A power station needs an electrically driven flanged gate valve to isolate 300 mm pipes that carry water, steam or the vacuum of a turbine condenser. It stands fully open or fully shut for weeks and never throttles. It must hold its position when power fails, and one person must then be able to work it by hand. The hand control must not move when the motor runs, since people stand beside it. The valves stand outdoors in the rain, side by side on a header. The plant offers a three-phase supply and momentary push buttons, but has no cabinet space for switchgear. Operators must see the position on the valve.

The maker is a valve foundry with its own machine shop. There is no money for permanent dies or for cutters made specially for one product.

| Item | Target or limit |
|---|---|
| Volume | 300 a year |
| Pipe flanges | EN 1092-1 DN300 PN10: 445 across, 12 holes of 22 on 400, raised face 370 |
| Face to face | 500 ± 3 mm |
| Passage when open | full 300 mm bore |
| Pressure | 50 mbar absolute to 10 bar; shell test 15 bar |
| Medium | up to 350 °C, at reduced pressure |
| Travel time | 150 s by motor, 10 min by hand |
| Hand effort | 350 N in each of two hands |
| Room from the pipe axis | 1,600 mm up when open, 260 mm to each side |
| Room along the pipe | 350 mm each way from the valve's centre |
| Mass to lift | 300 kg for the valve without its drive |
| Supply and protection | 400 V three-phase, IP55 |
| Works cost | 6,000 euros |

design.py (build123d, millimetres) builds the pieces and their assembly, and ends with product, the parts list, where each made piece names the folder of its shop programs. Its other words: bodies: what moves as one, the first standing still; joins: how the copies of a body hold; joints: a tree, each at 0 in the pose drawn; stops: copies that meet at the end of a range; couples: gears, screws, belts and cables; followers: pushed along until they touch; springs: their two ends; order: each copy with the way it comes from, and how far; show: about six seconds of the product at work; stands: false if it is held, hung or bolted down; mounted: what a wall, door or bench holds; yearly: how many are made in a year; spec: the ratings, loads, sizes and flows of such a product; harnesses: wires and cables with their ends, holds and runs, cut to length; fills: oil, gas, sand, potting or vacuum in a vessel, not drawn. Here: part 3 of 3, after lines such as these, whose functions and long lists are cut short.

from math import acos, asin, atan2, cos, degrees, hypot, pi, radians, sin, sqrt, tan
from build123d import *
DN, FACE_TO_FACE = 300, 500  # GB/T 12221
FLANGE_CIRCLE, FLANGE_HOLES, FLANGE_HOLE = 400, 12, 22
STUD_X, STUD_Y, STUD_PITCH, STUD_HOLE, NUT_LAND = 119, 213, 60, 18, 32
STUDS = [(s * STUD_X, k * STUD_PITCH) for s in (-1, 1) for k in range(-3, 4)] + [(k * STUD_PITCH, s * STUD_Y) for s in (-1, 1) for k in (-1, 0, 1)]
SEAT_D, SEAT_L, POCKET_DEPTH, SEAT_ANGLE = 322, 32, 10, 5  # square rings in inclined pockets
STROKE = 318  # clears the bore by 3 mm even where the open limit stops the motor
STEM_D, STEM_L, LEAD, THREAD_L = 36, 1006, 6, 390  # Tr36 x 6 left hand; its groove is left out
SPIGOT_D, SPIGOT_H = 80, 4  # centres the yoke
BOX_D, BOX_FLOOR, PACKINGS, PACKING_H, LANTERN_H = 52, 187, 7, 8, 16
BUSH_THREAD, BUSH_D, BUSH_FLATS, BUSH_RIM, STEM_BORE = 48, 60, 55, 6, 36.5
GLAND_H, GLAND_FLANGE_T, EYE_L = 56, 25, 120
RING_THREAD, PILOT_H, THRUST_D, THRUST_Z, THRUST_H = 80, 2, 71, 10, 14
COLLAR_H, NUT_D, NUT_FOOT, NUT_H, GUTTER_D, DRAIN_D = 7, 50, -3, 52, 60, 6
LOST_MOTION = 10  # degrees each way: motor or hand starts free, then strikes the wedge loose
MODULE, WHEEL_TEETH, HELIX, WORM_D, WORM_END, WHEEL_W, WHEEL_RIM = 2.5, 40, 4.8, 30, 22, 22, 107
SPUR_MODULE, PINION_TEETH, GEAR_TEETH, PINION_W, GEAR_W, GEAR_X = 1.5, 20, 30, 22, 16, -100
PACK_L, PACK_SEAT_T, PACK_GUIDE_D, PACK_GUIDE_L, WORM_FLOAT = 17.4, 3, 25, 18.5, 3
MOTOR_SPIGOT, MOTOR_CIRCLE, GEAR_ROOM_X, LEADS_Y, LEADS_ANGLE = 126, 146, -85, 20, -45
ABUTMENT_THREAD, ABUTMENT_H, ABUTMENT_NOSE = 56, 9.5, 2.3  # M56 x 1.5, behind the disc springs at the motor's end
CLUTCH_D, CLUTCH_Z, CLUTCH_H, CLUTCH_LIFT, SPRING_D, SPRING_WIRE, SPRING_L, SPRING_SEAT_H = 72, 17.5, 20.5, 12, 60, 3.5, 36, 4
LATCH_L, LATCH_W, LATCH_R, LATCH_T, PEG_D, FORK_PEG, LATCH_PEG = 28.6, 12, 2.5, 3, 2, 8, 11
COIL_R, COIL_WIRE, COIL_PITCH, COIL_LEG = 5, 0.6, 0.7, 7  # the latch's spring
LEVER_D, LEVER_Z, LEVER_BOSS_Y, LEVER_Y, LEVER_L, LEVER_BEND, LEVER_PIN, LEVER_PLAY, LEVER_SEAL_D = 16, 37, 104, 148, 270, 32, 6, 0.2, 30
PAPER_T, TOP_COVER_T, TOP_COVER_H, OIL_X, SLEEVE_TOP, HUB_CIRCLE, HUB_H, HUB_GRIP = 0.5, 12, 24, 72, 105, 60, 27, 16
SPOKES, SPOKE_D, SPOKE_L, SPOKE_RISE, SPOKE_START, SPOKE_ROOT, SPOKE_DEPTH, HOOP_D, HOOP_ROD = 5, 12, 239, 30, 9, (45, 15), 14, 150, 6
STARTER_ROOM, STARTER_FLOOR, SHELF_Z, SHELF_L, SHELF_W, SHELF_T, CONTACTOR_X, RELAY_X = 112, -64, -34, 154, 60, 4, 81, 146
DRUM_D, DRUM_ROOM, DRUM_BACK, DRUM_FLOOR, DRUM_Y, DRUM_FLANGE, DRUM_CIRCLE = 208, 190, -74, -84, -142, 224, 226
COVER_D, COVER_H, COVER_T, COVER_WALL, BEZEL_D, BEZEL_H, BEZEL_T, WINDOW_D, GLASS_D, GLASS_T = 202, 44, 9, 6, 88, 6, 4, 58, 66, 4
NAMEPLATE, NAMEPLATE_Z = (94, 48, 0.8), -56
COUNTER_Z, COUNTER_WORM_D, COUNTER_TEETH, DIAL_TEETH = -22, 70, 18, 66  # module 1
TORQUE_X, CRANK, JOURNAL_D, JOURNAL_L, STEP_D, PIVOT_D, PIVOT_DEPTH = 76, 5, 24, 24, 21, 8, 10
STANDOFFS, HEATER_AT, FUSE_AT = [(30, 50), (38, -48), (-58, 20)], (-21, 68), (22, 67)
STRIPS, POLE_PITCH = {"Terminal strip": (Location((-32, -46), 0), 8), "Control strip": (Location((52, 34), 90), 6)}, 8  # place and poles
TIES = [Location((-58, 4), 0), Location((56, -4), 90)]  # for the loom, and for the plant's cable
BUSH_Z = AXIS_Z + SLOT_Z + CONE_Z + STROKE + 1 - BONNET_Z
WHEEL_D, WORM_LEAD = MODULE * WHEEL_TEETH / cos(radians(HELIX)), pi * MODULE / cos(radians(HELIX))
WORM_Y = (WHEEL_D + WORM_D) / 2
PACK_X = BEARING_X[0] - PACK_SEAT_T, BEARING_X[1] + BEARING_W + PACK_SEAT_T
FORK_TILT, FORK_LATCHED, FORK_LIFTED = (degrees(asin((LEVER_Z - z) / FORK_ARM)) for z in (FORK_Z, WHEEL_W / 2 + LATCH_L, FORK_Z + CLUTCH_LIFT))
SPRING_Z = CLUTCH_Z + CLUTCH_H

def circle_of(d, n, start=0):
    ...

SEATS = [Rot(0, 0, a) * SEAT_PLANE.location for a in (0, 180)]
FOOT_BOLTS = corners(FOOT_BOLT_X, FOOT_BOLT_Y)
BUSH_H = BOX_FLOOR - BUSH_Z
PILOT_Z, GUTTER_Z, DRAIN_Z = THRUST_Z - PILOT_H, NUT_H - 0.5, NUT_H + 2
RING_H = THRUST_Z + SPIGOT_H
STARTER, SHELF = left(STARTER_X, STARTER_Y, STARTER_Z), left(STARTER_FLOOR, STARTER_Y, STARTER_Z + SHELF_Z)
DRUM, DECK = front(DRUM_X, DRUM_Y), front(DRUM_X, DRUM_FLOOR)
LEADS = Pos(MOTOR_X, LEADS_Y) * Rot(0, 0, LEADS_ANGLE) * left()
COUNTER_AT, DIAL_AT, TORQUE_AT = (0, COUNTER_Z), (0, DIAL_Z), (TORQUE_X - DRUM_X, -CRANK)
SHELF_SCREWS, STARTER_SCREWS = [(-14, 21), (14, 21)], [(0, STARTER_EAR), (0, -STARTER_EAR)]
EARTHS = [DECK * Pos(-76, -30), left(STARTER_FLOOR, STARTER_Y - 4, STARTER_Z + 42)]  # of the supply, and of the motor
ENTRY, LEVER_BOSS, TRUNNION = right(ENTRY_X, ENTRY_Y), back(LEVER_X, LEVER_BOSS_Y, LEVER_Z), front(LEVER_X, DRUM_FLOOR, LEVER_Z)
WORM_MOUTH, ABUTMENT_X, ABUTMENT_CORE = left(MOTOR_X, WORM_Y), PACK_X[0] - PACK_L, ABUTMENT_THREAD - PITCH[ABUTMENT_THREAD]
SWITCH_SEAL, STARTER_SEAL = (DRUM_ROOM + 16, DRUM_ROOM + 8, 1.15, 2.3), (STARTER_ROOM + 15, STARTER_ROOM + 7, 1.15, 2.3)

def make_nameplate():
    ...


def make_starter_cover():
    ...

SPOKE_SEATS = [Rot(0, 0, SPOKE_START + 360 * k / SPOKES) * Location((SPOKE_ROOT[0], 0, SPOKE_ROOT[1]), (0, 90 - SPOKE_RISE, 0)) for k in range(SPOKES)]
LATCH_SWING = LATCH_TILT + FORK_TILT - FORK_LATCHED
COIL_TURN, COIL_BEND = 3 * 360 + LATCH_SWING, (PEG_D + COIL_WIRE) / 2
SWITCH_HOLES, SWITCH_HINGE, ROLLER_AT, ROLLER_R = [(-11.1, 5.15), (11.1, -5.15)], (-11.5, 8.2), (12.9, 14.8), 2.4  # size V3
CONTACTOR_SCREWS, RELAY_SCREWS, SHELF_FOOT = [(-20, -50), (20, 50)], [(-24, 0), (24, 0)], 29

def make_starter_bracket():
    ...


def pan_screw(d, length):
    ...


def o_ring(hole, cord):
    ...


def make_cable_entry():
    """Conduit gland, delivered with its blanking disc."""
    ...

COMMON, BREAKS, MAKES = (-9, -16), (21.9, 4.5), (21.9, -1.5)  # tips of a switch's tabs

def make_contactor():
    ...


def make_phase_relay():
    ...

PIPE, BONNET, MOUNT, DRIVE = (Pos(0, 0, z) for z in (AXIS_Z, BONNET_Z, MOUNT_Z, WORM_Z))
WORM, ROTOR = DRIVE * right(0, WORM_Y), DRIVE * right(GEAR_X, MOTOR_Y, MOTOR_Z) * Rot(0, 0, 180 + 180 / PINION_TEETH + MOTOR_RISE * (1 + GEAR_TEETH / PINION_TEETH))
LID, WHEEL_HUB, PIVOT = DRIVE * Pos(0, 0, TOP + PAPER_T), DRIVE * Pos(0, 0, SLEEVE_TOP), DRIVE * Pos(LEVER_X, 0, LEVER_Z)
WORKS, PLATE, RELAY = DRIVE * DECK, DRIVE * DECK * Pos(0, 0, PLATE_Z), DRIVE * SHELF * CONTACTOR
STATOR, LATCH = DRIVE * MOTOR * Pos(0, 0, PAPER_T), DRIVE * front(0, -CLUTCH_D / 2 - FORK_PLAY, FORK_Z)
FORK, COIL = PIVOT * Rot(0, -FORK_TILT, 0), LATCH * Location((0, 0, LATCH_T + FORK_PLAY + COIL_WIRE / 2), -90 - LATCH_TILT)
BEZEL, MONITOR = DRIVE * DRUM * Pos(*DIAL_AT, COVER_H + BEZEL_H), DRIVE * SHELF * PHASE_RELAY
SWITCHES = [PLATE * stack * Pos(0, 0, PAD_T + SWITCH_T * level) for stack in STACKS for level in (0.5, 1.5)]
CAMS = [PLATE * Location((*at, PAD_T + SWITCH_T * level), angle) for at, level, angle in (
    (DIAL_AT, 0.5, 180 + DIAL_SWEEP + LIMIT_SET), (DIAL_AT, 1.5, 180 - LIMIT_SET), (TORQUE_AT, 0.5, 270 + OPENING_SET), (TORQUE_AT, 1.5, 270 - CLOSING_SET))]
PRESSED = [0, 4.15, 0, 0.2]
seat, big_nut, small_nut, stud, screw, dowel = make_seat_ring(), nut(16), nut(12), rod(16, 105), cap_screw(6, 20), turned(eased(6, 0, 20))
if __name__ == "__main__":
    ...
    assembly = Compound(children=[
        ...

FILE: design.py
        DRIVE * DRUM * Pos(0, NAMEPLATE_Z, COVER_H) * make_nameplate(),  # Nameplate-1
        *[DRIVE * DRUM * Pos(x, y, COVER_T) * screw for x, y in circle_of(DRUM_CIRCLE, 4, 45)],  # Switch cover screw
        DRIVE * ENTRY * make_cable_entry(),  # Cable entry-1
        DRIVE * SHELF * make_starter_bracket(),  # Starter bracket-1
        *[DRIVE * SHELF * Pos(*at, SHELF_T) * pan_screw(4, 10) for at in SHELF_SCREWS],  # Bracket screw
        RELAY * make_contactor(),  # Contactor-1
        *[RELAY * Pos(*at, 3) * pan_screw(4, 8) for at in CONTACTOR_SCREWS],  # Contactor screw
        MONITOR * make_phase_relay(),  # Phase relay-1
        *[MONITOR * Pos(*at, 2) * pan_screw(3, 6) for at in RELAY_SCREWS],  # Relay screw
        DRIVE * STARTER * make_starter_cover(),  # Starter cover-1
        DRIVE * STARTER * Pos(0, 0, STARTER_SEAL[2]) * o_ring(120, 3),  # Starter cover O-ring-1
        *[DRIVE * STARTER * Pos(*at, COVER_T) * screw for at in STARTER_SCREWS],  # Starter cover screw
    ])


def each(name, count):
    return [f"{name}-{k + 1}" for k in range(count)]


def spot(place, *offset):
    return [round(v, 3) for v in (place * Pos(*offset)).position]


def way(place, *direction):
    return [round(v, 4) for v in (place * Pos(*direction)).position - place.position]


def put(copies, side=None, travel=0, **more):
    return {"put": [copies] if isinstance(copies, str) else copies, **({"from": side, "travel": travel} if side else {}), **more}


def thread(male, d, pitch, start, end):
    return {"male": male, "d": d, "pitch": pitch, "from": [0, 0, start], "to": [0, 0, end]}


def unit(name, material, finish, grams, **more):
    return {"bought": name, "material": material, "finish": finish, "grams": grams, **more}


def joint(name, kind, at, axis, span=None, on="frame", **more):
    return {"name": name, "type": kind, "on": on, "moves": name, "at": at, "axis": axis, **({"range": span} if span else {}), **more}


def terminal(copy, by, place, at, out, pitch=0, row=(1, 0, 0)):
    return {"on": copy, "by": by, "at": spot(place, at), "out": way(place, out), **({"pitch": pitch, "row": way(place, row)} if pitch else {})}


def tab(switch, tip):
    return terminal(f"Switch-{switch}", "spade 4.8", SWITCHES[switch - 1], tip, (0, -1, 0) if tip == COMMON else (1, 0, 0))


def poles(name, first, last):
    """The inner side of a strip; the outer is the plant's."""
    place, count = STRIPS[name]
    return terminal(f"{name}-1", "ferrule", PLATE * place, (POLE_PITCH * (first + last - count - 1) / 2, 8.25, 3.4), (0, 1, 0), POLE_PITCH)


def run(place, *stations):
    return [spot(place, station) if isinstance(station, tuple) else station for station in stations]


def sleeved(place, *stations):
    return {"via": run(place, *stations), "cover": "sleeve"}


ABOVE, BELOW, LEFT, RIGHT, FRONT, BACK = [0, 0, 1], [0, 0, -1], [-1, 0, 0], [1, 0, 0], [0, -1, 0], [0, 1, 0]
GREEN, GREY, BROWN = "#04775a paint", "#ccd4e2 paint", "#4a4038 paint"
TURN = STROKE / LEAD * 360  # of the stem nut, from shut to open
MOTOR_TURN = TURN * WHEEL_TEETH * GEAR_TEETH / PINION_TEETH
LEVER_SWING, CRANK_SWING = FORK_TILT - FORK_LIFTED, degrees(asin(WORM_FLOAT / CRANK))
TRIPS = ["open limit", "shut limit", "opening torque", "closing torque"]
# Cast steel is WCB, graphite is expanded graphite on a 304 foil, card is oil-proof gasket paper; bar for the stem and in 42CrMo4 is bought tempered
MADE = [("cast steel", GREEN, "Body, Bonnet, Yoke"), ("cast steel", "grey steel", "Wedge"), ("structural steel S355", "bright steel", "Fork, Thrust ring, Spring seat"),
        ("stainless steel 420", "stainless steel", "Stem, Backseat bush, Lantern ring, Lever"), ("graphite", "graphite", "Bonnet gasket"), ("bronze CuAl10", "bronze", "Gland, Stem nut, Worm wheel"),
        ("structural steel S355", GREEN, "Gland flange"), ("cast iron", GREY, "Thrust base, Gear housing, Top cover"), ("card", "brown card", "Top gasket, Motor gasket"),
        ("aluminium A356", GREY, "Switch cover, Starter cover"), ("soda-lime glass", "clear", "Window"), ("aluminium 5052-H32", "black paint", "Nameplate"),
        ("alloy steel 42CrMo4", "bright steel", "Worm shaft, Spur gear, Motor pinion, Output shaft, Clutch, Hand sleeve, Spring guide, Spring abutment"), ("alloy steel 42CrMo4", BROWN, "Spoke"),
        ("spring steel", "blackened steel", "Clutch spring, Latch spring"), ("steel C45", "bright steel", "Latch"), ("structural steel S355", GREY, "Handwheel hub, Spring cap"),
        ("structural steel S355", BROWN, "Spoke hoop"), ("stainless steel 304", "stainless steel", "Seat ring"), ("stainless steel 303", "stainless steel", "Torque shaft, Dial shaft"),
        ("brass C360", "brass", "Counter shaft, Dial gear, Cam"), ("mild steel S235", "zinc steel", "Starter bracket"), ("brass C260", "brass", "Switch plate"),
        ("aluminium 5052-H32", "aluminium", "Dial"), ("aluminium 5052-H32", GREY, "Bezel"), ("PET", "white plastic", "Switch pad"), ("stainless steel 430", "stainless steel", "Wedge facing")]
# The studs are B7 with 2H nuts, the other bolts and socket screws class 8.8
STANDARD = {"ROD M16x105": "Bonnet stud", "ISO4032 M16": "Bonnet nut", "ISO4032 M12": "Gland nut, Yoke nut", "ISO4017 M12x60": "Yoke bolt", "ISO4017 M12x65": "Mount bolt",
            "ISO4762 M8x30": "Base screw", "ISO4762 M8x25": "Motor screw", "ISO4762 M6x22": "Top screw", "ISO4762 M6x25": "Hub screw",
            "ISO4762 M6x20": "Cap screw, Switch cover screw, Starter cover screw", "ISO7045 M5x12": "Plate screw", "ISO7045 M4x8": "Dial screw, Earth screw, Contactor screw",
            "ISO7045 M4x10": "Bracket screw", "ISO7045 M3x25": "Switch screw", "ISO7045 M3x6": "Heater screw, Holder screw, Relay screw", "ISO7045 M2.5x10": "Strip screw", "ISO4026 M4x6": "Set screw",
            "ISO7045 M3x10": "Bezel screw", "ISO2338 12x40": "Eye pin", "ISO2338 12x50": "Trunnion", "ISO2338 6x20": "Cover dowel, Base dowel",
            "BEARING 6010": "Lower bearing inner ring, Lower bearing outer ring", "BEARING 6304": "Worm bearing inner ring, Worm bearing outer ring",
            "ORING 44.5x2.5": "Shaft O-ring", "ORING 67.5x2.5": "Sleeve O-ring", "ORING 54.5x1.5": "Cap O-ring", "ORING 19.5x2.5": "Journal O-ring",
            "ORING 45.5x2.5": "Nut O-ring", "ORING 199x3": "Switch cover O-ring", "ORING 120x3": "Starter cover O-ring"}
VALVE_MOTOR = "three-phase valve motor 400 V 1100 W, 1400 rpm, short-time duty, with thermal switch"
SNAP_SWITCH = "changeover microswitch with roller, 28 x 16 x 10, 250 V 5 A"
PIECES = {
    **{name: {"folder": name.lower().replace(" ", "_"), "material": material, "finish": finish} for material, finish, names in MADE for name in names.split(", ")},
    **{name: {"bought": size} for size, names in STANDARD.items() for name in names.split(", ")},
    # Each shaft washer is drawn in one with the ball cage
    **{f"Thrust bearing {side} washer": unit("single-direction axial ball bearing ISO 104, 50 x 70 x 14, 75 kN static", "bearing steel 100Cr6", "ground steel", 80) for side in ("housing", "shaft")},
    **{f"Upper bearing {side} ring": unit("ball bearing 61809, 45 x 58 x 7", "bearing steel 100Cr6", "ground steel", 20) for side in ("inner", "outer")},
    "Motor": unit(VALVE_MOTOR, "steel", GREY, 11000), "Motor shaft": unit(VALVE_MOTOR, "steel", "bright steel", 120), "Rating plate": unit(VALVE_MOTOR, "aluminium", "black paint", 5),
    "Switch": unit(SNAP_SWITCH, "pbt", "black plastic", 6.1),
    "Switch lever": unit(SNAP_SWITCH, "stainless steel 304", "stainless steel", 0.84),
    "Packing ring": unit("expanded graphite packing ring 36 x 52 x 8", "graphite", "graphite", 14),
    "Eye bolt": unit("eye bolt DIN 444 LB M12x120, class 8.8", "steel", GREEN, 130, threads=[thread(True, 12, 1.75, 20, EYE_L)]),
    "Sealing ring": unit("sealing ring DIN 7603 A 14 x 18 x 1.5", "copper", "copper", 1.3),
    "Plug": unit("screw plug DIN910 M14x1.5, steel, hexagon head 13", "mild steel S235", "zinc steel", 27, threads=[thread(True, 14, 1.5, -2.25, -12)]),
    "Grease nipple": unit("cone-head grease nipple, M6", "zinc steel", "zinc steel", 3.1, threads=[thread(True, 6, 1, -5.5, 0)]),
    "Output seal": unit("NBR lip seal DIN 3760, 50 x 72 x 8", "rubber", "black rubber", 35),
    "Lever seal": unit("NBR lip seal DIN 3760, 16 x 30 x 7", "rubber", "black rubber", 6),
    "Snap ring": unit("flat snap ring for shafts SW 52, 2.3 x 1.5, groove 50.8 x 1.6", "spring steel", "blackened spring steel", 4.4, flexible=True),
    "Crank pin": unit("hardened dowel pin 4 m6 x 12, steel, ISO 8734", "bearing steel 100Cr6", "ground steel", 1.2),
    "Ring lock screw": unit("set screw with brass tip M6 x 20, socket 3", "steel", "blackened steel", 3.2, threads=[thread(True, 6, 1, 0, -20)]),
    "Gear key": unit("round-ended key GB/T 1096, 5 x 5 x 12", "steel C45", "bright steel", 2.1),
    "Circlip": unit("shaft circlip DIN 471 14 x 1, groove 13.4 x 1.1", "spring steel", "blackened spring steel", 0.7, flexible=True),
    "Lever pin": unit("coiled spring pin ISO 8748, 6 x 24", "spring steel", "blackened steel", 3.8),
    "Spring peg": unit("coiled spring pin ISO 8750, 2 x 6", "spring steel", "blackened steel", 0.1),
    "Fork pin": unit("hardened parallel pin GB/T 119.2, 8 x 18", "bearing steel 100Cr6", "ground steel", 7),
    "Knob": unit("lever ball GB/T 4141.11, M16 x 50, black", "bakelite", "black plastic", 83, threads=[thread(False, LEVER_D, 2, 0, 24)]),
    "Disc spring pack": unit("stack of 6 disc springs DIN 2093 B, 50 x 25.4 x 2, 4760 N, free length 20.4", "spring steel", "blackened steel", 137),
    "Standoff": unit("brass hexagon pillar M5 x 30 with stud", "brass", "brass", 13, threads=[thread(True, 5, 0.8, 0, -8), thread(False, 5, 0.8, 20, 30)]),
    "Earth lock washer": unit("serrated lock washer DIN 6798 A 4.3", "spring steel", "zinc steel", 0.15),
    **{name: unit(f"terminal strip, {count} poles, 2.5 mm2, 450 V, 24 A", "pa6", "white plastic", 2.25 * count) for name, (_, count) in STRIPS.items()},
    "Phase relay": unit("compact phase-sequence and phase-loss relay 3 x 400 V, contact 250 V 5 A", "pa6", "grey plastic", 55),
    "Heater": unit("self-regulating PTC anti-condensation heater 230 V 10 W", "aluminium", "aluminium", 15),
    "Fuse holder": unit("covered chassis fuse holder with screw terminals, pull-out carrier and fuse 5 x 20, T 1 A 250 V", "pa6", "black plastic", 9),
    "Contactor": unit("interlocked reversing mini contactor pair 400 V 6 A, coils 230 V, with holding contacts", "pa6", "grey plastic", 390),
    "Cable entry": unit("cable gland M40 x 1.5 with sealing ring and blanking disc", "aluminium", GREY, 210, threads=[thread(True, 40, 1.5, 0, -10)]),
}
for name, planned in {"Stem": thread(True, STEM_D, LEAD, STEM_L - THREAD_L, STEM_L), "Stem nut": thread(False, STEM_D, LEAD, NUT_FOOT, NUT_H),
                      "Bonnet": thread(False, BUSH_THREAD, 1.5, BUSH_Z + BUSH_RIM, BOX_FLOOR), "Backseat bush": thread(True, BUSH_THREAD, 1.5, BUSH_RIM + 3, BUSH_H),
                      "Gear housing": {**thread(False, ABUTMENT_THREAD, 1.5, 0, 0), "from": [GEAR_ROOM_X, WORM_Y, 0], "to": [ABUTMENT_X - ABUTMENT_NOSE, WORM_Y, 0]},
                      "Spring abutment": thread(True, ABUTMENT_THREAD, 1.5, ABUTMENT_NOSE, ABUTMENT_H),
                      "Thrust base": thread(False, RING_THREAD, 1.5, -SPIGOT_H, PILOT_Z - 3), "Thrust ring": thread(True, RING_THREAD, 1.5, 0, RING_H - PILOT_H - 0.5)}.items():
    PIECES[name]["threads"] = [planned]
for finish, names in (GREEN, "Bonnet stud, Bonnet nut, Gland nut, Yoke bolt, Yoke nut, Mount bolt"), (GREY, "Motor screw, Top screw, Cap screw, Switch cover screw, Starter cover screw"):
    for name in names.split(", "):
        PIECES[name]["finish"] = finish

# Terminal strip: PE, L1, L2, L3, N, lamp open, lamp shut, open ready. Control strip: lamp torque, control, shut ready, shut coil, open coil, L1 fused.
# The plant has a 4 A motor breaker, a stop button from L1 fused to control, and a push button from each ready to its coil. The contactors come with their links and
# hold themselves in; a switch drops them, and they stay out when it closes again. The valve opens to its limit and shuts by torque
PHASES, WIRED = list(enumerate(("brown", "black", "grey"), 1)), "Relay screw-2"
CONTROL = [("CONTROL", "control.2", "common4.1"), ("CONTROL", "common4.1", "common3.1"), ("CONTROL", "control.2", "common2.1"), ("OPEN FREE", "breaks3.1", "common1.1"),
           ("OPEN READY", "breaks1.1", "ready.1"), ("OPEN READY", "ready.1", "line.7"), ("OPEN COIL", "control.5", "line.5"),
           ("SHUT READY", "breaks4.1", "control.3"), ("SHUT READY", "control.3", "line.8"), ("SHUT COIL", "control.4", "line.6"),
           ("TORQUE", "makes3.1", "control.1"), ("TORQUE", "makes4.1", "control.1")]
HARNESSES = [
    {"name": "Starter loom", "after": WIRED,
     "ends": {"line": terminal("Contactor-1", "ferrule", RELAY, (23, 0, 34), (1, 0, 0), 9, (0, 1, 0)), "relay": terminal("Phase relay-1", "ferrule", MONITOR, (20, 0, 32), (1, 0, 0), 7.5, (0, 0, 1)),
              "supply": poles("Terminal strip", 2, 5), "ready": poles("Terminal strip", 8, 8), "control": poles("Control strip", 1, 6),
              **{f"{name}{k}": tab(k, tip) for name, tip, used in (("common", COMMON, (1, 2, 3, 4)), ("breaks", BREAKS, (1, 3, 4)), ("makes", MAKES, (3, 4))) for k in used},
              "heater": terminal("Heater-1", "lead", PLATE * Pos(HEATER_AT), (8, -8, 6), (0, -1, 0), 4), "fuse": terminal("Fuse holder-1", "ferrule", PLATE * Pos(FUSE_AT), (0, -6, 6), (0, -1, 0), 12)},
     "holds": {"tie": {"tie": "Switch plate-1", "at": spot(PLATE * TIES[0], 0, 0, 5.9), "along": LEFT}, "fork": {"at": spot(PLATE, 2, -14, 34), "along": LEFT},
               "upper": {"at": spot(PLATE, 20, 26, 32), "along": BELOW}, "lower": {"at": spot(PLATE, 46, -22, 36), "along": LEFT}, "split": {"at": spot(PLATE, -140, 0, -6), "along": LEFT}},
     "runs": [sleeved(PLATE, "tie", 90, (-100, 2, -8), "split"), run(PLATE, "split", 65, (-172, -8, 4), "line"), run(PLATE, "split", 135, (-185, 10, -6), (-235, 0, 2), "relay"),
              run(PLATE, "supply", 50, (-39, -12, 4), "tie"), run(PLATE, "fork", 80, (-22, -8, 32), (-40, 2, 18), "tie"),
              run(PLATE, "common1", 75, (-66, 33, 5), (-46, 20, 5), (-42, 10, 5), "tie"), run(PLATE, "common2", 75, (-66, 33, 15), (-46, 20, 13), (-42, 10, 10), "tie"),
              run(PLATE, "ready", 60, (-6, -18, 10), (-14, -18, 26), "fork"), run(PLATE, "breaks1", 52, (-20, -12, 12), (-16, -14, 26), "fork"),
              run(PLATE, "common3", 100, (4, -74, 10), (-4, -64, 24), (-14, -32, 34), "fork"), run(PLATE, "common4", 95, (10, -73, 24), (4, -60, 36), (-10, -32, 38), "fork"),
              *[run(PLATE, *leg, "lower") for leg in (("breaks3", 55, (68, -24, 20)), ("makes3", 60, (69, -33, 20)), ("breaks4", 40, (63, -25, 26)), ("makes4", 42, (63, -32, 26)), ("fork", 48))],
              run(PLATE, "upper", 54, (20, 0, 35), "fork"), run(PLATE, "control", 60, (22, 38, 10), (20, 42, 24), "upper"), run(PLATE, "fuse", 45, (24, 46, 18), "upper"),
              run(PLATE, "heater", 65, (-4, 48, 12), (12, 44, 28), "upper")],
     "wires": [*[[f"L{k}", f"supply.{k}", f"line.{k}", f"1 mm2 {colour} 600 V", 2.9] for k, colour in PHASES],
               *[[f"L{k}", f"line.{k}", f"relay.{k}", f"1 mm2 {colour} 600 V", 0.1] for k, colour in PHASES],
               ["N", "supply.4", "relay.4", "0.75 mm2 blue", 0.1], ["N PROVED", "relay.5", "line.4", "0.75 mm2 blue", 0.1],  # wrong or lost phases part the coils from N
               ["L1", "supply.1", "fuse.1", "1 mm2 brown 600 V", 0.3], ["N", "supply.4", "heater.2", "0.75 mm2 blue", 0.1],
               *[["L1 FUSED", "fuse.2", end, "0.75 mm2 brown", 0.2] for end in ("heater.1", "control.6")], *[[*wire, "0.75 mm2 red", 0.1] for wire in CONTROL]]},
    {"name": "Signal leads", "after": WIRED, "ends": {"strip": poles("Terminal strip", 6, 7), "open": tab(1, MAKES), "shut": tab(2, MAKES)},
     "runs": [["strip", 38, "open"], ["strip", 40, "shut"]], "wires": [[f"IS {end.upper()}", f"strip.{k}", f"{end}.1", "0.75 mm2 red", 0.1] for k, end in enumerate(("open", "shut"), 1)]},
    {"name": "Earth lead", "after": WIRED, "ends": {"strip": poles("Terminal strip", 1, 1), "case": terminal("Earth screw-1", "ring M4", DRIVE * EARTHS[0], (0, 0, 0), (0, 1, 0))},
     "runs": [run(PLATE, "strip", 65, (-66, -18, 4), (-74, -8, -16), "case")], "wires": [["PE", "strip.1", "case.1", "1.5 mm2 green-yellow"]]},
    {"name": "Motor leads", "after": WIRED,
     "ends": {"motor": terminal("Motor-1", "lead", Pos(-PAPER_T, 0) * DRIVE * LEADS, (0, 0, 0), (0, 0, -1)), "load": terminal("Contactor-1", "ferrule", RELAY, (-23, 0, 34), (-1, 0, 0), 9, (0, 1, 0)),
              "case": terminal("Earth screw-2", "ring M4", DRIVE * EARTHS[1], (0, 0, 0), (-1, 0, 0))},
     "holds": {"branch": {"at": spot(DRIVE, -92, -38, -2), "along": LEFT}},
     "runs": [sleeved(DRIVE, "motor", 95, (-78, -17, 0), (-76, -36, 0), "branch"), run(DRIVE, "branch", 65, (-120, -32, -8), "load"),
              run(DRIVE, "branch", 90, (-108, -40, 8), (-92, -44, 20), (-72, -50, 27), "case")],
     "wires": [*[[f"T{k}", f"load.{k}", f"motor.{k}", f"1 mm2 {colour} 600 V", 2.9] for k, colour in PHASES],
               ["PE", "case.1", "motor.6", "1.5 mm2 green-yellow"],
               ["COIL RETURN", "load.4", "motor.4", "0.75 mm2 white", 0.1], ["N PROVED", "load.5", "motor.5", "0.75 mm2 blue", 0.1]]},  # through the thermal switch
]

product = {
    "name": "Electric flanged wedge gate valve DN300 PN10",
    "yearly": 300,
    "pieces": PIECES,
    "stands": False,
    "mounted": ["Body-1"],
    "bodies": {
        "frame": ["Body-1"],
        "gate": ["Stem-1", "Wedge-1", *each("Wedge facing", 2)],  # the wedge floats on the T-head to find its seats
        "motor": ["Motor shaft-1", "Motor pinion-1", "Gear key-2", "Circlip-2"],
        "float": each("Worm bearing outer ring", 2) + each("Spring guide", 2),
        "worm": ["Worm shaft-1", *each("Worm bearing inner ring", 2), "Spur gear-1", "Gear key-1", "Circlip-1"],
        "wheel": ["Worm wheel-1"],
        # The stem nut has bearings of its own, and follows the shaft by dogs with play
        "output": ["Output shaft-1", "Lower bearing inner ring-1", "Upper bearing inner ring-1", "Spring seat-1", "Snap ring-1", "Stem nut-1", *each("Nut O-ring", 2), *each("Thrust bearing shaft washer", 2)],
        "clutch": ["Clutch-1"],
        "lever": ["Lever-1", "Fork-1", *each("Fork pin", 2), "Lever pin-1", "Knob-1", "Spring peg-2"],
        "latch": ["Latch-1", "Spring peg-1"],
        "handwheel": ["Hand sleeve-1", "Upper bearing outer ring-1", "Shaft O-ring-1", "Sleeve O-ring-1", "Handwheel hub-1", *each("Spoke", SPOKES), "Spoke hoop-1", *each("Hub screw", SPOKES)],
        "counter": ["Counter shaft-1", "Journal O-ring-1"],
        "dial": ["Dial shaft-1", "Dial gear-1", "Dial-1", "Dial screw-1", "Cam-1", "Cam-2", "Set screw-1", "Set screw-2", "Set screw-5"],
        "crank": ["Torque shaft-1", "Crank pin-1", "Journal O-ring-2", "Cam-3", "Cam-4", "Set screw-3", "Set screw-4"],
        **{name: [lever] for name, lever in zip(TRIPS, each("Switch lever", 4))},
    },

    "joins": [
        # Not listed: threadlocker on the knob and the actuator's screws (but the earth and set screws), and punch marks that lock the backseat bush
        # Gasket and packing are drawn unsqueezed: the studs close the gasket by a quarter, the gland the packing by 15 to 27%
        *[[copy, "Body-1", "weld"] for copy in each("Seat ring", 2)],  # seal welds, from the bore
        *[[copy, "Wedge-1", "weld"] for copy in each("Wedge facing", 2)],  # round both edges
        *[[copy, other, "weld"] for copy in each("Spoke", SPOKES) for other in ("Handwheel hub-1", "Spoke hoop-1")],  # MAG fillets, preheated; one also closes the hoop
        *[[copy, host, "press"] for name, count, host in [
            ("Eye pin", 2, "Bonnet-1"), ("Thrust bearing shaft washer", 2, "Stem nut-1"), ("Output seal", 1, "Gear housing-1"), ("Lever seal", 1, "Gear housing-1"),
            ("Cover dowel", 2, "Gear housing-1"), ("Base dowel", 2, "Gear housing-1"), ("Lower bearing inner ring", 1, "Output shaft-1"),
            ("Upper bearing inner ring", 1, "Output shaft-1"), ("Trunnion", 1, "Gear housing-1"), ("Spring peg", 1, "Latch-1"),
            ("Worm bearing inner ring", 2, "Worm shaft-1"), ("Fork pin", 2, "Fork-1"), ("Lever pin", 1, "Fork-1"), ("Lever pin", 1, "Lever-1"),
            ("Crank pin", 1, "Torque shaft-1")] for copy in each(name, count)],
        ["Spring peg-2", "Fork-1", "press"], ["Nameplate-1", "Switch cover-1", "glue"],
        ["Window-1", "Switch cover-1", "glue"],  # bedded in silicone, under the bezel
    ],
    "joints": [
        joint("motor", "hinge", spot(ROTOR), LEFT, [0, MOTOR_TURN]),
        joint("float", "slide", spot(WORM), RIGHT, [-WORM_FLOAT, WORM_FLOAT], holds_by="load"),
        joint("worm", "hinge", spot(WORM), RIGHT, on="float"),
        joint("output", "hinge", spot(DRIVE), ABOVE),
        joint("wheel", "hinge", spot(DRIVE), ABOVE, [-LOST_MOTION, LOST_MOTION], on="output"),
        joint("gate", "slide", spot(PIPE), ABOVE, [0, STROKE]),
        joint("clutch", "slide", spot(DRIVE), ABOVE, [0, CLUTCH_LIFT], on="output"),
        joint("lever", "hinge", spot(PIVOT), BACK, [0, LEVER_SWING]),
        joint("latch", "hinge", spot(LATCH), FRONT, [0, LATCH_SWING], on="lever"),
        joint("handwheel", "hinge", spot(DRIVE), ABOVE),  # free as in motor drive; with the clutch lifted its dogs turn the output 1:1
        joint("counter", "hinge", spot(WORKS, COUNTER_AT), FRONT),
        joint("dial", "hinge", spot(WORKS, DIAL_AT), BACK),
        joint("crank", "hinge", spot(WORKS, TORQUE_AT), BACK, [-CRANK_SWING, CRANK_SWING]),
        *[joint(name, "hinge", spot(place, SWITCH_HINGE), BACK, [-angle, 6.8 - angle]) for name, place, angle in zip(TRIPS, SWITCHES, PRESSED)],
    ],
    "couples": [
        {"follows": "worm", "drive": "motor", "ratio": PINION_TEETH / GEAR_TEETH, "between": ["Spur gear-1", "Motor pinion-1"]},
        # The worm turns the wheel, and that the output only through the clutch's dogs and splines, so not in hand drive
        {"follows": "output", "drive": "worm", "ratio": 1 / WHEEL_TEETH, "between": ["Worm wheel-1", "Worm shaft-1"]},
        {"follows": "wheel", "drive": "float", "ratio": -degrees(2 / WHEEL_D), "between": ["Worm wheel-1", "Worm shaft-1"]},
        {"follows": "crank", "drive": "float", "ratio": CRANK_SWING / WORM_FLOAT, "between": ["Crank pin-1", "Worm shaft-1"]},
        {"follows": "clutch", "drive": "lever", "ratio": CLUTCH_LIFT / LEVER_SWING, "between": ["Clutch-1", "Fork pin-1"]},
        {"follows": "gate", "drive": "output", "ratio": LEAD / 360, "between": ["Stem-1", "Stem nut-1"], "left": True},
        {"follows": "counter", "drive": "output", "ratio": 1 / COUNTER_TEETH, "between": ["Counter shaft-1", "Output shaft-1"]},
        {"follows": "dial", "drive": "counter", "ratio": COUNTER_TEETH / DIAL_TEETH, "between": ["Dial gear-1", "Counter shaft-1"]},
    ],
    "followers": [
        {"joint": "latch", "between": ["Latch-1", "Worm wheel-1"], "toward": 1},
        *[{"joint": name, "between": [lever, cam], "toward": -1} for name, lever, cam in zip(TRIPS, each("Switch lever", 4), each("Cam", 4))],
    ],
    "stops": [
        {"joint": "gate", "at": 0, "between": ["Wedge facing-1", "Seat ring-1"]},
        {"joint": "gate", "at": STROKE, "between": ["Stem-1", "Backseat bush-1"]},  # reached by hand; the open limit stops the motor just short of it
        {"joint": "float", "at": -WORM_FLOAT, "between": ["Spring guide-1", "Spring abutment-1"]},
        {"joint": "float", "at": WORM_FLOAT, "between": ["Spring guide-2", "Spring cap-1"]},
        {"joint": "clutch", "at": 0, "between": ["Clutch-1", "Worm wheel-1"]},
        {"joint": "clutch", "at": CLUTCH_LIFT, "between": ["Clutch-1", "Hand sleeve-1"]},
    ],
    "springs": [
        {"copy": "Clutch spring-1", "from": ["clutch", spot(DRIVE, 0, 0, SPRING_Z)], "to": ["output", spot(DRIVE, 0, 0, SPRING_Z + SPRING_L)]},
        {"copy": "Latch spring-1", "from": ["latch", spot(COIL, LATCH_PEG, -COIL_BEND, 0)], "to": ["lever", spot(COIL * Rot(0, 0, COIL_TURN), FORK_PEG, COIL_BEND, COIL_PITCH * COIL_TURN / 360)]},
        *[{"copy": copy, "from": ["float", spot(WORM, 0, 0, x)], "to": ["frame", spot(WORM, 0, 0, x + s * PACK_L)]} for copy, x, s in zip(each("Disc spring pack", 2), PACK_X, (-1, 1))],
    ],
    "harnesses": HARNESSES,
    "fills": [{"in": "Gear housing-1", "of": "mineral oil", "litres": 0.4}],
    "order": [
        put("Body-1"),
        *[put(copy, path=[way(seat, 0, 0, -POCKET_DEPTH - 1), [0, 0, 500]]) for copy, seat in zip(each("Seat ring", 2), SEATS)],
        {"group": "gate", "steps": [put("Wedge-1"), put("Wedge facing-1", RIGHT, 30), put("Wedge facing-2", LEFT, 30), put("Stem-1", FRONT, 160)]},
        put("@gate", ABOVE, 500),
        put("Bonnet gasket-1", ABOVE, 850),
        {"group": "bonnet", "steps": [put("Bonnet-1"), put("Backseat bush-1", BELOW, 200), put(each("Eye bolt", 2), ABOVE, 60), put(each("Eye pin", 2), FRONT, 120),
                                      put("Sealing ring-1", LEFT, 60), put("Plug-1", LEFT, 60)]},
        put("@bonnet", ABOVE, 850),
        put(each("Bonnet stud", 20), ABOVE, 110),
        put(each("Bonnet nut", 40)[::2], ABOVE, 30),
        *[put(f"Bonnet nut-{2 * k + 2}", path=[[0, 0, -20], [x / 2 * (abs(x) == STUD_X), y / 4 * (abs(y) == STUD_Y), 0]]) for k, (x, y) in enumerate(STUDS)],
        *[put(copy, ABOVE, 650) for copy in (*each("Packing ring", 2), "Lantern ring-1", *each("Packing ring", PACKINGS)[2:], "Gland-1", "Gland flange-1")],
        put(each("Gland nut", 2), ABOVE, 40),
        put("Yoke-1", ABOVE, 560),
        *[put(f"Yoke {name}-{k + 1}", path=[[0, 0, z], [2 * x, 0, 0]]) for name, z in (("bolt", 65), ("nut", -18)) for k, (x, y) in enumerate(FOOT_BOLTS)],
        {"group": "base", "steps": [
            {"group": "nut", "steps": [put("Stem nut-1"), *[put([f"Thrust bearing {side} washer-{k}" for side in ("shaft", "housing")], end, 40) for k, end in ((1, BELOW), (2, ABOVE))],
                                      put("Nut O-ring-1", BELOW, 20), put("Nut O-ring-2", ABOVE, 20)]},
            put("Thrust base-1"), put("@nut", BELOW, 70), put("Thrust ring-1", BELOW, 30), put(["Ring lock screw-1", "Grease nipple-1"], BACK, 40)]},
        {"group": "worm", "steps": [put("Worm shaft-1"), put(["Worm bearing inner ring-2", "Worm bearing outer ring-2"], RIGHT, 30), put("Gear key-1", BACK, 20)]},
        {"group": "shaft", "steps": [put("Output shaft-1"), put(["Lower bearing inner ring-1", "Lower bearing outer ring-1"], BELOW, 50), put("Worm wheel-1", ABOVE, 120), put("Snap ring-1", ABOVE, 100)]},
        {"group": "latch", "steps": [put("Latch-1"), put("Spring peg-1", FRONT, 10)]},
        {"group": "fork", "steps": [put("Fork-1"), put(["Fork pin-1", "Spring peg-2"], FRONT, 30), put("Fork pin-2", BACK, 30), put("Latch spring-1", BACK, 15), put("@latch", BACK, 15), put("Clutch-1", LEFT, 90)]},
        {"group": "sleeve", "steps": [put("Hand sleeve-1"), put("Shaft O-ring-1", ABOVE, 30), put("Sleeve O-ring-1", ABOVE, 30)]},
        {"group": "handwheel", "steps": [put("Handwheel hub-1"), *[put(copy, way(place, 0, 0, 1), 30) for copy, place in zip(each("Spoke", SPOKES), SPOKE_SEATS)], put("Spoke hoop-1", ABOVE, 90)]},
        {"group": "motor", "steps": [put(["Motor-1", "Motor shaft-1", "Rating plate-1"]), put("Gear key-2", way(ROTOR, 1, 0, 0), 20), put("Motor pinion-1", RIGHT, 40), put("Circlip-2", RIGHT, 20)]},
        {"group": "counter", "steps": [put("Counter shaft-1"), put("Journal O-ring-1", FRONT, 60)]},
        {"group": "crank", "steps": [put("Torque shaft-1"), put("Crank pin-1", BACK, 20), put("Journal O-ring-2", FRONT, 80)]},
        {"group": "dial", "steps": [put("Dial shaft-1"), put("Dial gear-1", BACK, 50), put("Set screw-5", ABOVE, 40)]},
        {"group": "actuator", "steps": [
            put("Gear housing-1"), put("Output seal-1", BELOW, 40), put("Lever seal-1", BACK, 20), put(each("Cover dowel", 2), ABOVE, 20), put(each("Base dowel", 2), BELOW, 20),
            put("@shaft", ABOVE, 160), put("@worm", RIGHT, 240, lead=WORM_LEAD, at=spot(WORM)),
            # A sleeve presses the bearing on by its inner ring, while the worm's other end stands on an anvil
            *[put(copy, LEFT, 90) for copy in (["Worm bearing inner ring-1", "Worm bearing outer ring-1"], "Spring guide-1", "Disc spring pack-1", "Spring abutment-1")],
            put("Spring guide-2", RIGHT, 30), put("Disc spring pack-2", RIGHT, 30),
            {"group": "cap", "steps": [put("Spring cap-1"), put("Cap O-ring-1", LEFT, 20)]},
            put("@cap", RIGHT, 40), put(each("Cap screw", 4), RIGHT, 30), put("Spur gear-1", LEFT, 40), put("Circlip-1", LEFT, 20),
            put("@fork", ABOVE, 110), put("Trunnion-1", FRONT, 110), put("Lever-1", BACK, 80), put("Lever pin-1", way(FORK, 0, 0, 1), 70), put("Knob-1", RIGHT, 30),
            put("Clutch spring-1", ABOVE, 80), put("Spring seat-1", ABOVE, 40), put(["Upper bearing inner ring-1", "Upper bearing outer ring-1"], ABOVE, 40),
            put("@sleeve", ABOVE, 70), put("Top gasket-1", ABOVE, 50), put("Top cover-1", ABOVE, 50), put(each("Top screw", 6), ABOVE, 40),
            *[put(f"{name}-{k}", side, 30) for k, side in ((2, ABOVE), (3, RIGHT), (4, RIGHT)) for name in ("Sealing ring", "Plug")], put("@handwheel", ABOVE, 30), put(each("Hub screw", SPOKES), ABOVE, 50),
            put("Motor gasket-1", LEFT, 30), put("@motor", LEFT, 50), put(each("Motor screw", 4), LEFT, 40), put("@base", BELOW, 40), put(each("Base screw", 4), BELOW, 90),
            put("@counter", FRONT, 160), put("@crank", FRONT, 200), put("@dial", FRONT, 80), put("Earth lock washer-1", FRONT, 80), put("Earth screw-1", FRONT, 80), put(each("Standoff", 3), FRONT, 80),
            put("Switch plate-1", FRONT, 80), put(each("Plate screw", 3), FRONT, 50),
            put(each("Switch pad", 2), FRONT, 70), *[put(copies, FRONT, 70) for k in range(1, 5) for copies in ([f"Switch-{k}", f"Switch lever-{k}"], f"Cam-{k}")],
            *[put(copy, way(place, -1, 0, 0), 9) for copy, place in zip(each("Set screw", 4), CAMS)],
            put(each("Switch screw", 4), FRONT, 40), put(["Terminal strip-1", "Control strip-1", "Heater-1", "Fuse holder-1"], FRONT, 50),
            put(each("Strip screw", 4) + each("Heater screw", 2) + each("Holder screw", 2), FRONT, 50),
            put("Earth lock washer-2", LEFT, 60), put("Earth screw-2", LEFT, 60), put("Starter bracket-1", LEFT, 60), put(each("Bracket screw", 2), LEFT, 60), put("Contactor-1", LEFT, 120),
            *[put(f"Contactor screw-{k + 1}", path=[[0, 0, 64], [-130, 0, 0]]) for k in range(2)], put("Phase relay-1", LEFT, 30), put(each("Relay screw", 2), ABOVE, 60),
            put("Cable entry-1", RIGHT, 30), put("Dial-1", FRONT, 20), put("Dial screw-1", FRONT, 20),
            {"group": "switch cover", "steps": [put("Switch cover-1"), put("Window-1", FRONT, 20), put("Bezel-1", FRONT, 20), put(each("Bezel screw", 3), FRONT, 20),
                                                put("Nameplate-1", FRONT, 20), put("Switch cover O-ring-1", BACK, 20)]},
            put("@switch cover", FRONT, 60), put(each("Switch cover screw", 4), FRONT, 60),
            {"group": "starter cover", "steps": [put("Starter cover-1"), put("Starter cover O-ring-1", RIGHT, 20)]},
            put("@starter cover", LEFT, 130), put(each("Starter cover screw", 2), LEFT, 40)]},
        put("@actuator", ABOVE, 80),  # wound down the stem's thread by its handwheel
        put(each("Mount bolt", 4), BELOW, 75),
    ],
    "show": [{"move": {"motor": MOTOR_TURN}, "seconds": 3, "steady": True}, {"move": {"motor": 0}, "seconds": 2.5, "steady": True},
             {"move": {"float": -WORM_FLOAT}, "seconds": 0.4}, {"move": {"lever": LEVER_SWING}, "seconds": 0.6}],
    "spec": {
        "bar": 10, "mbar": 50, "volts": 400, "watts": 1100, "rpm": 23, "ip": 55, "hot": {"Heater-1": 60}, "range_c": [-29, 425],  # of the medium, at less pressure when hot
        "vacuum": ["Body-1", "Bonnet-1"],
        "wetted": ["Body-1", "Bonnet-1", "Wedge-1", *each("Wedge facing", 2), *each("Seat ring", 2), "Stem-1", "Backseat bush-1", "Bonnet gasket-1", *each("Packing ring", 3), "Lantern ring-1"],
        "meets": ["water", "steam"],
        # EN 1092-1 DN300 PN10 raised-face flanges, named by their bolt circle
        "mates": [["Body-1", f"PCD {FLANGE_CIRCLE}", spot(PIPE, s * FACE_TO_FACE / 2, 0, 0), [s, 0, 0]] for s in (-1, 1)],
        "flows": [{"of": "water", "bar": 10, "in": spot(PIPE, 10 - FACE_TO_FACE / 2, 0, 0), "out": spot(PIPE, FACE_TO_FACE / 2 - 10, 0, 0),
                   "open": {"motor": MOTOR_TURN}, "shut": {"motor": 0}, "bore": DN}],
        "work": [{"drive": "motor", "by": "motor", "out": "gate", "travel": STROKE, "newtons": 30000, "rated": 7500}],
        # Shell test; the thrust that the rated torque makes; a hand that declutches a seated valve
        "loads": [{"in": "Body-1", "bar": 15}, {"in": "Bonnet-1", "bar": 15}, {"joint": "gate", "newtons": 56000}, {"joint": "output", "newton_metres": 200}, {"joint": "lever", "newtons": 360}],
    },
}
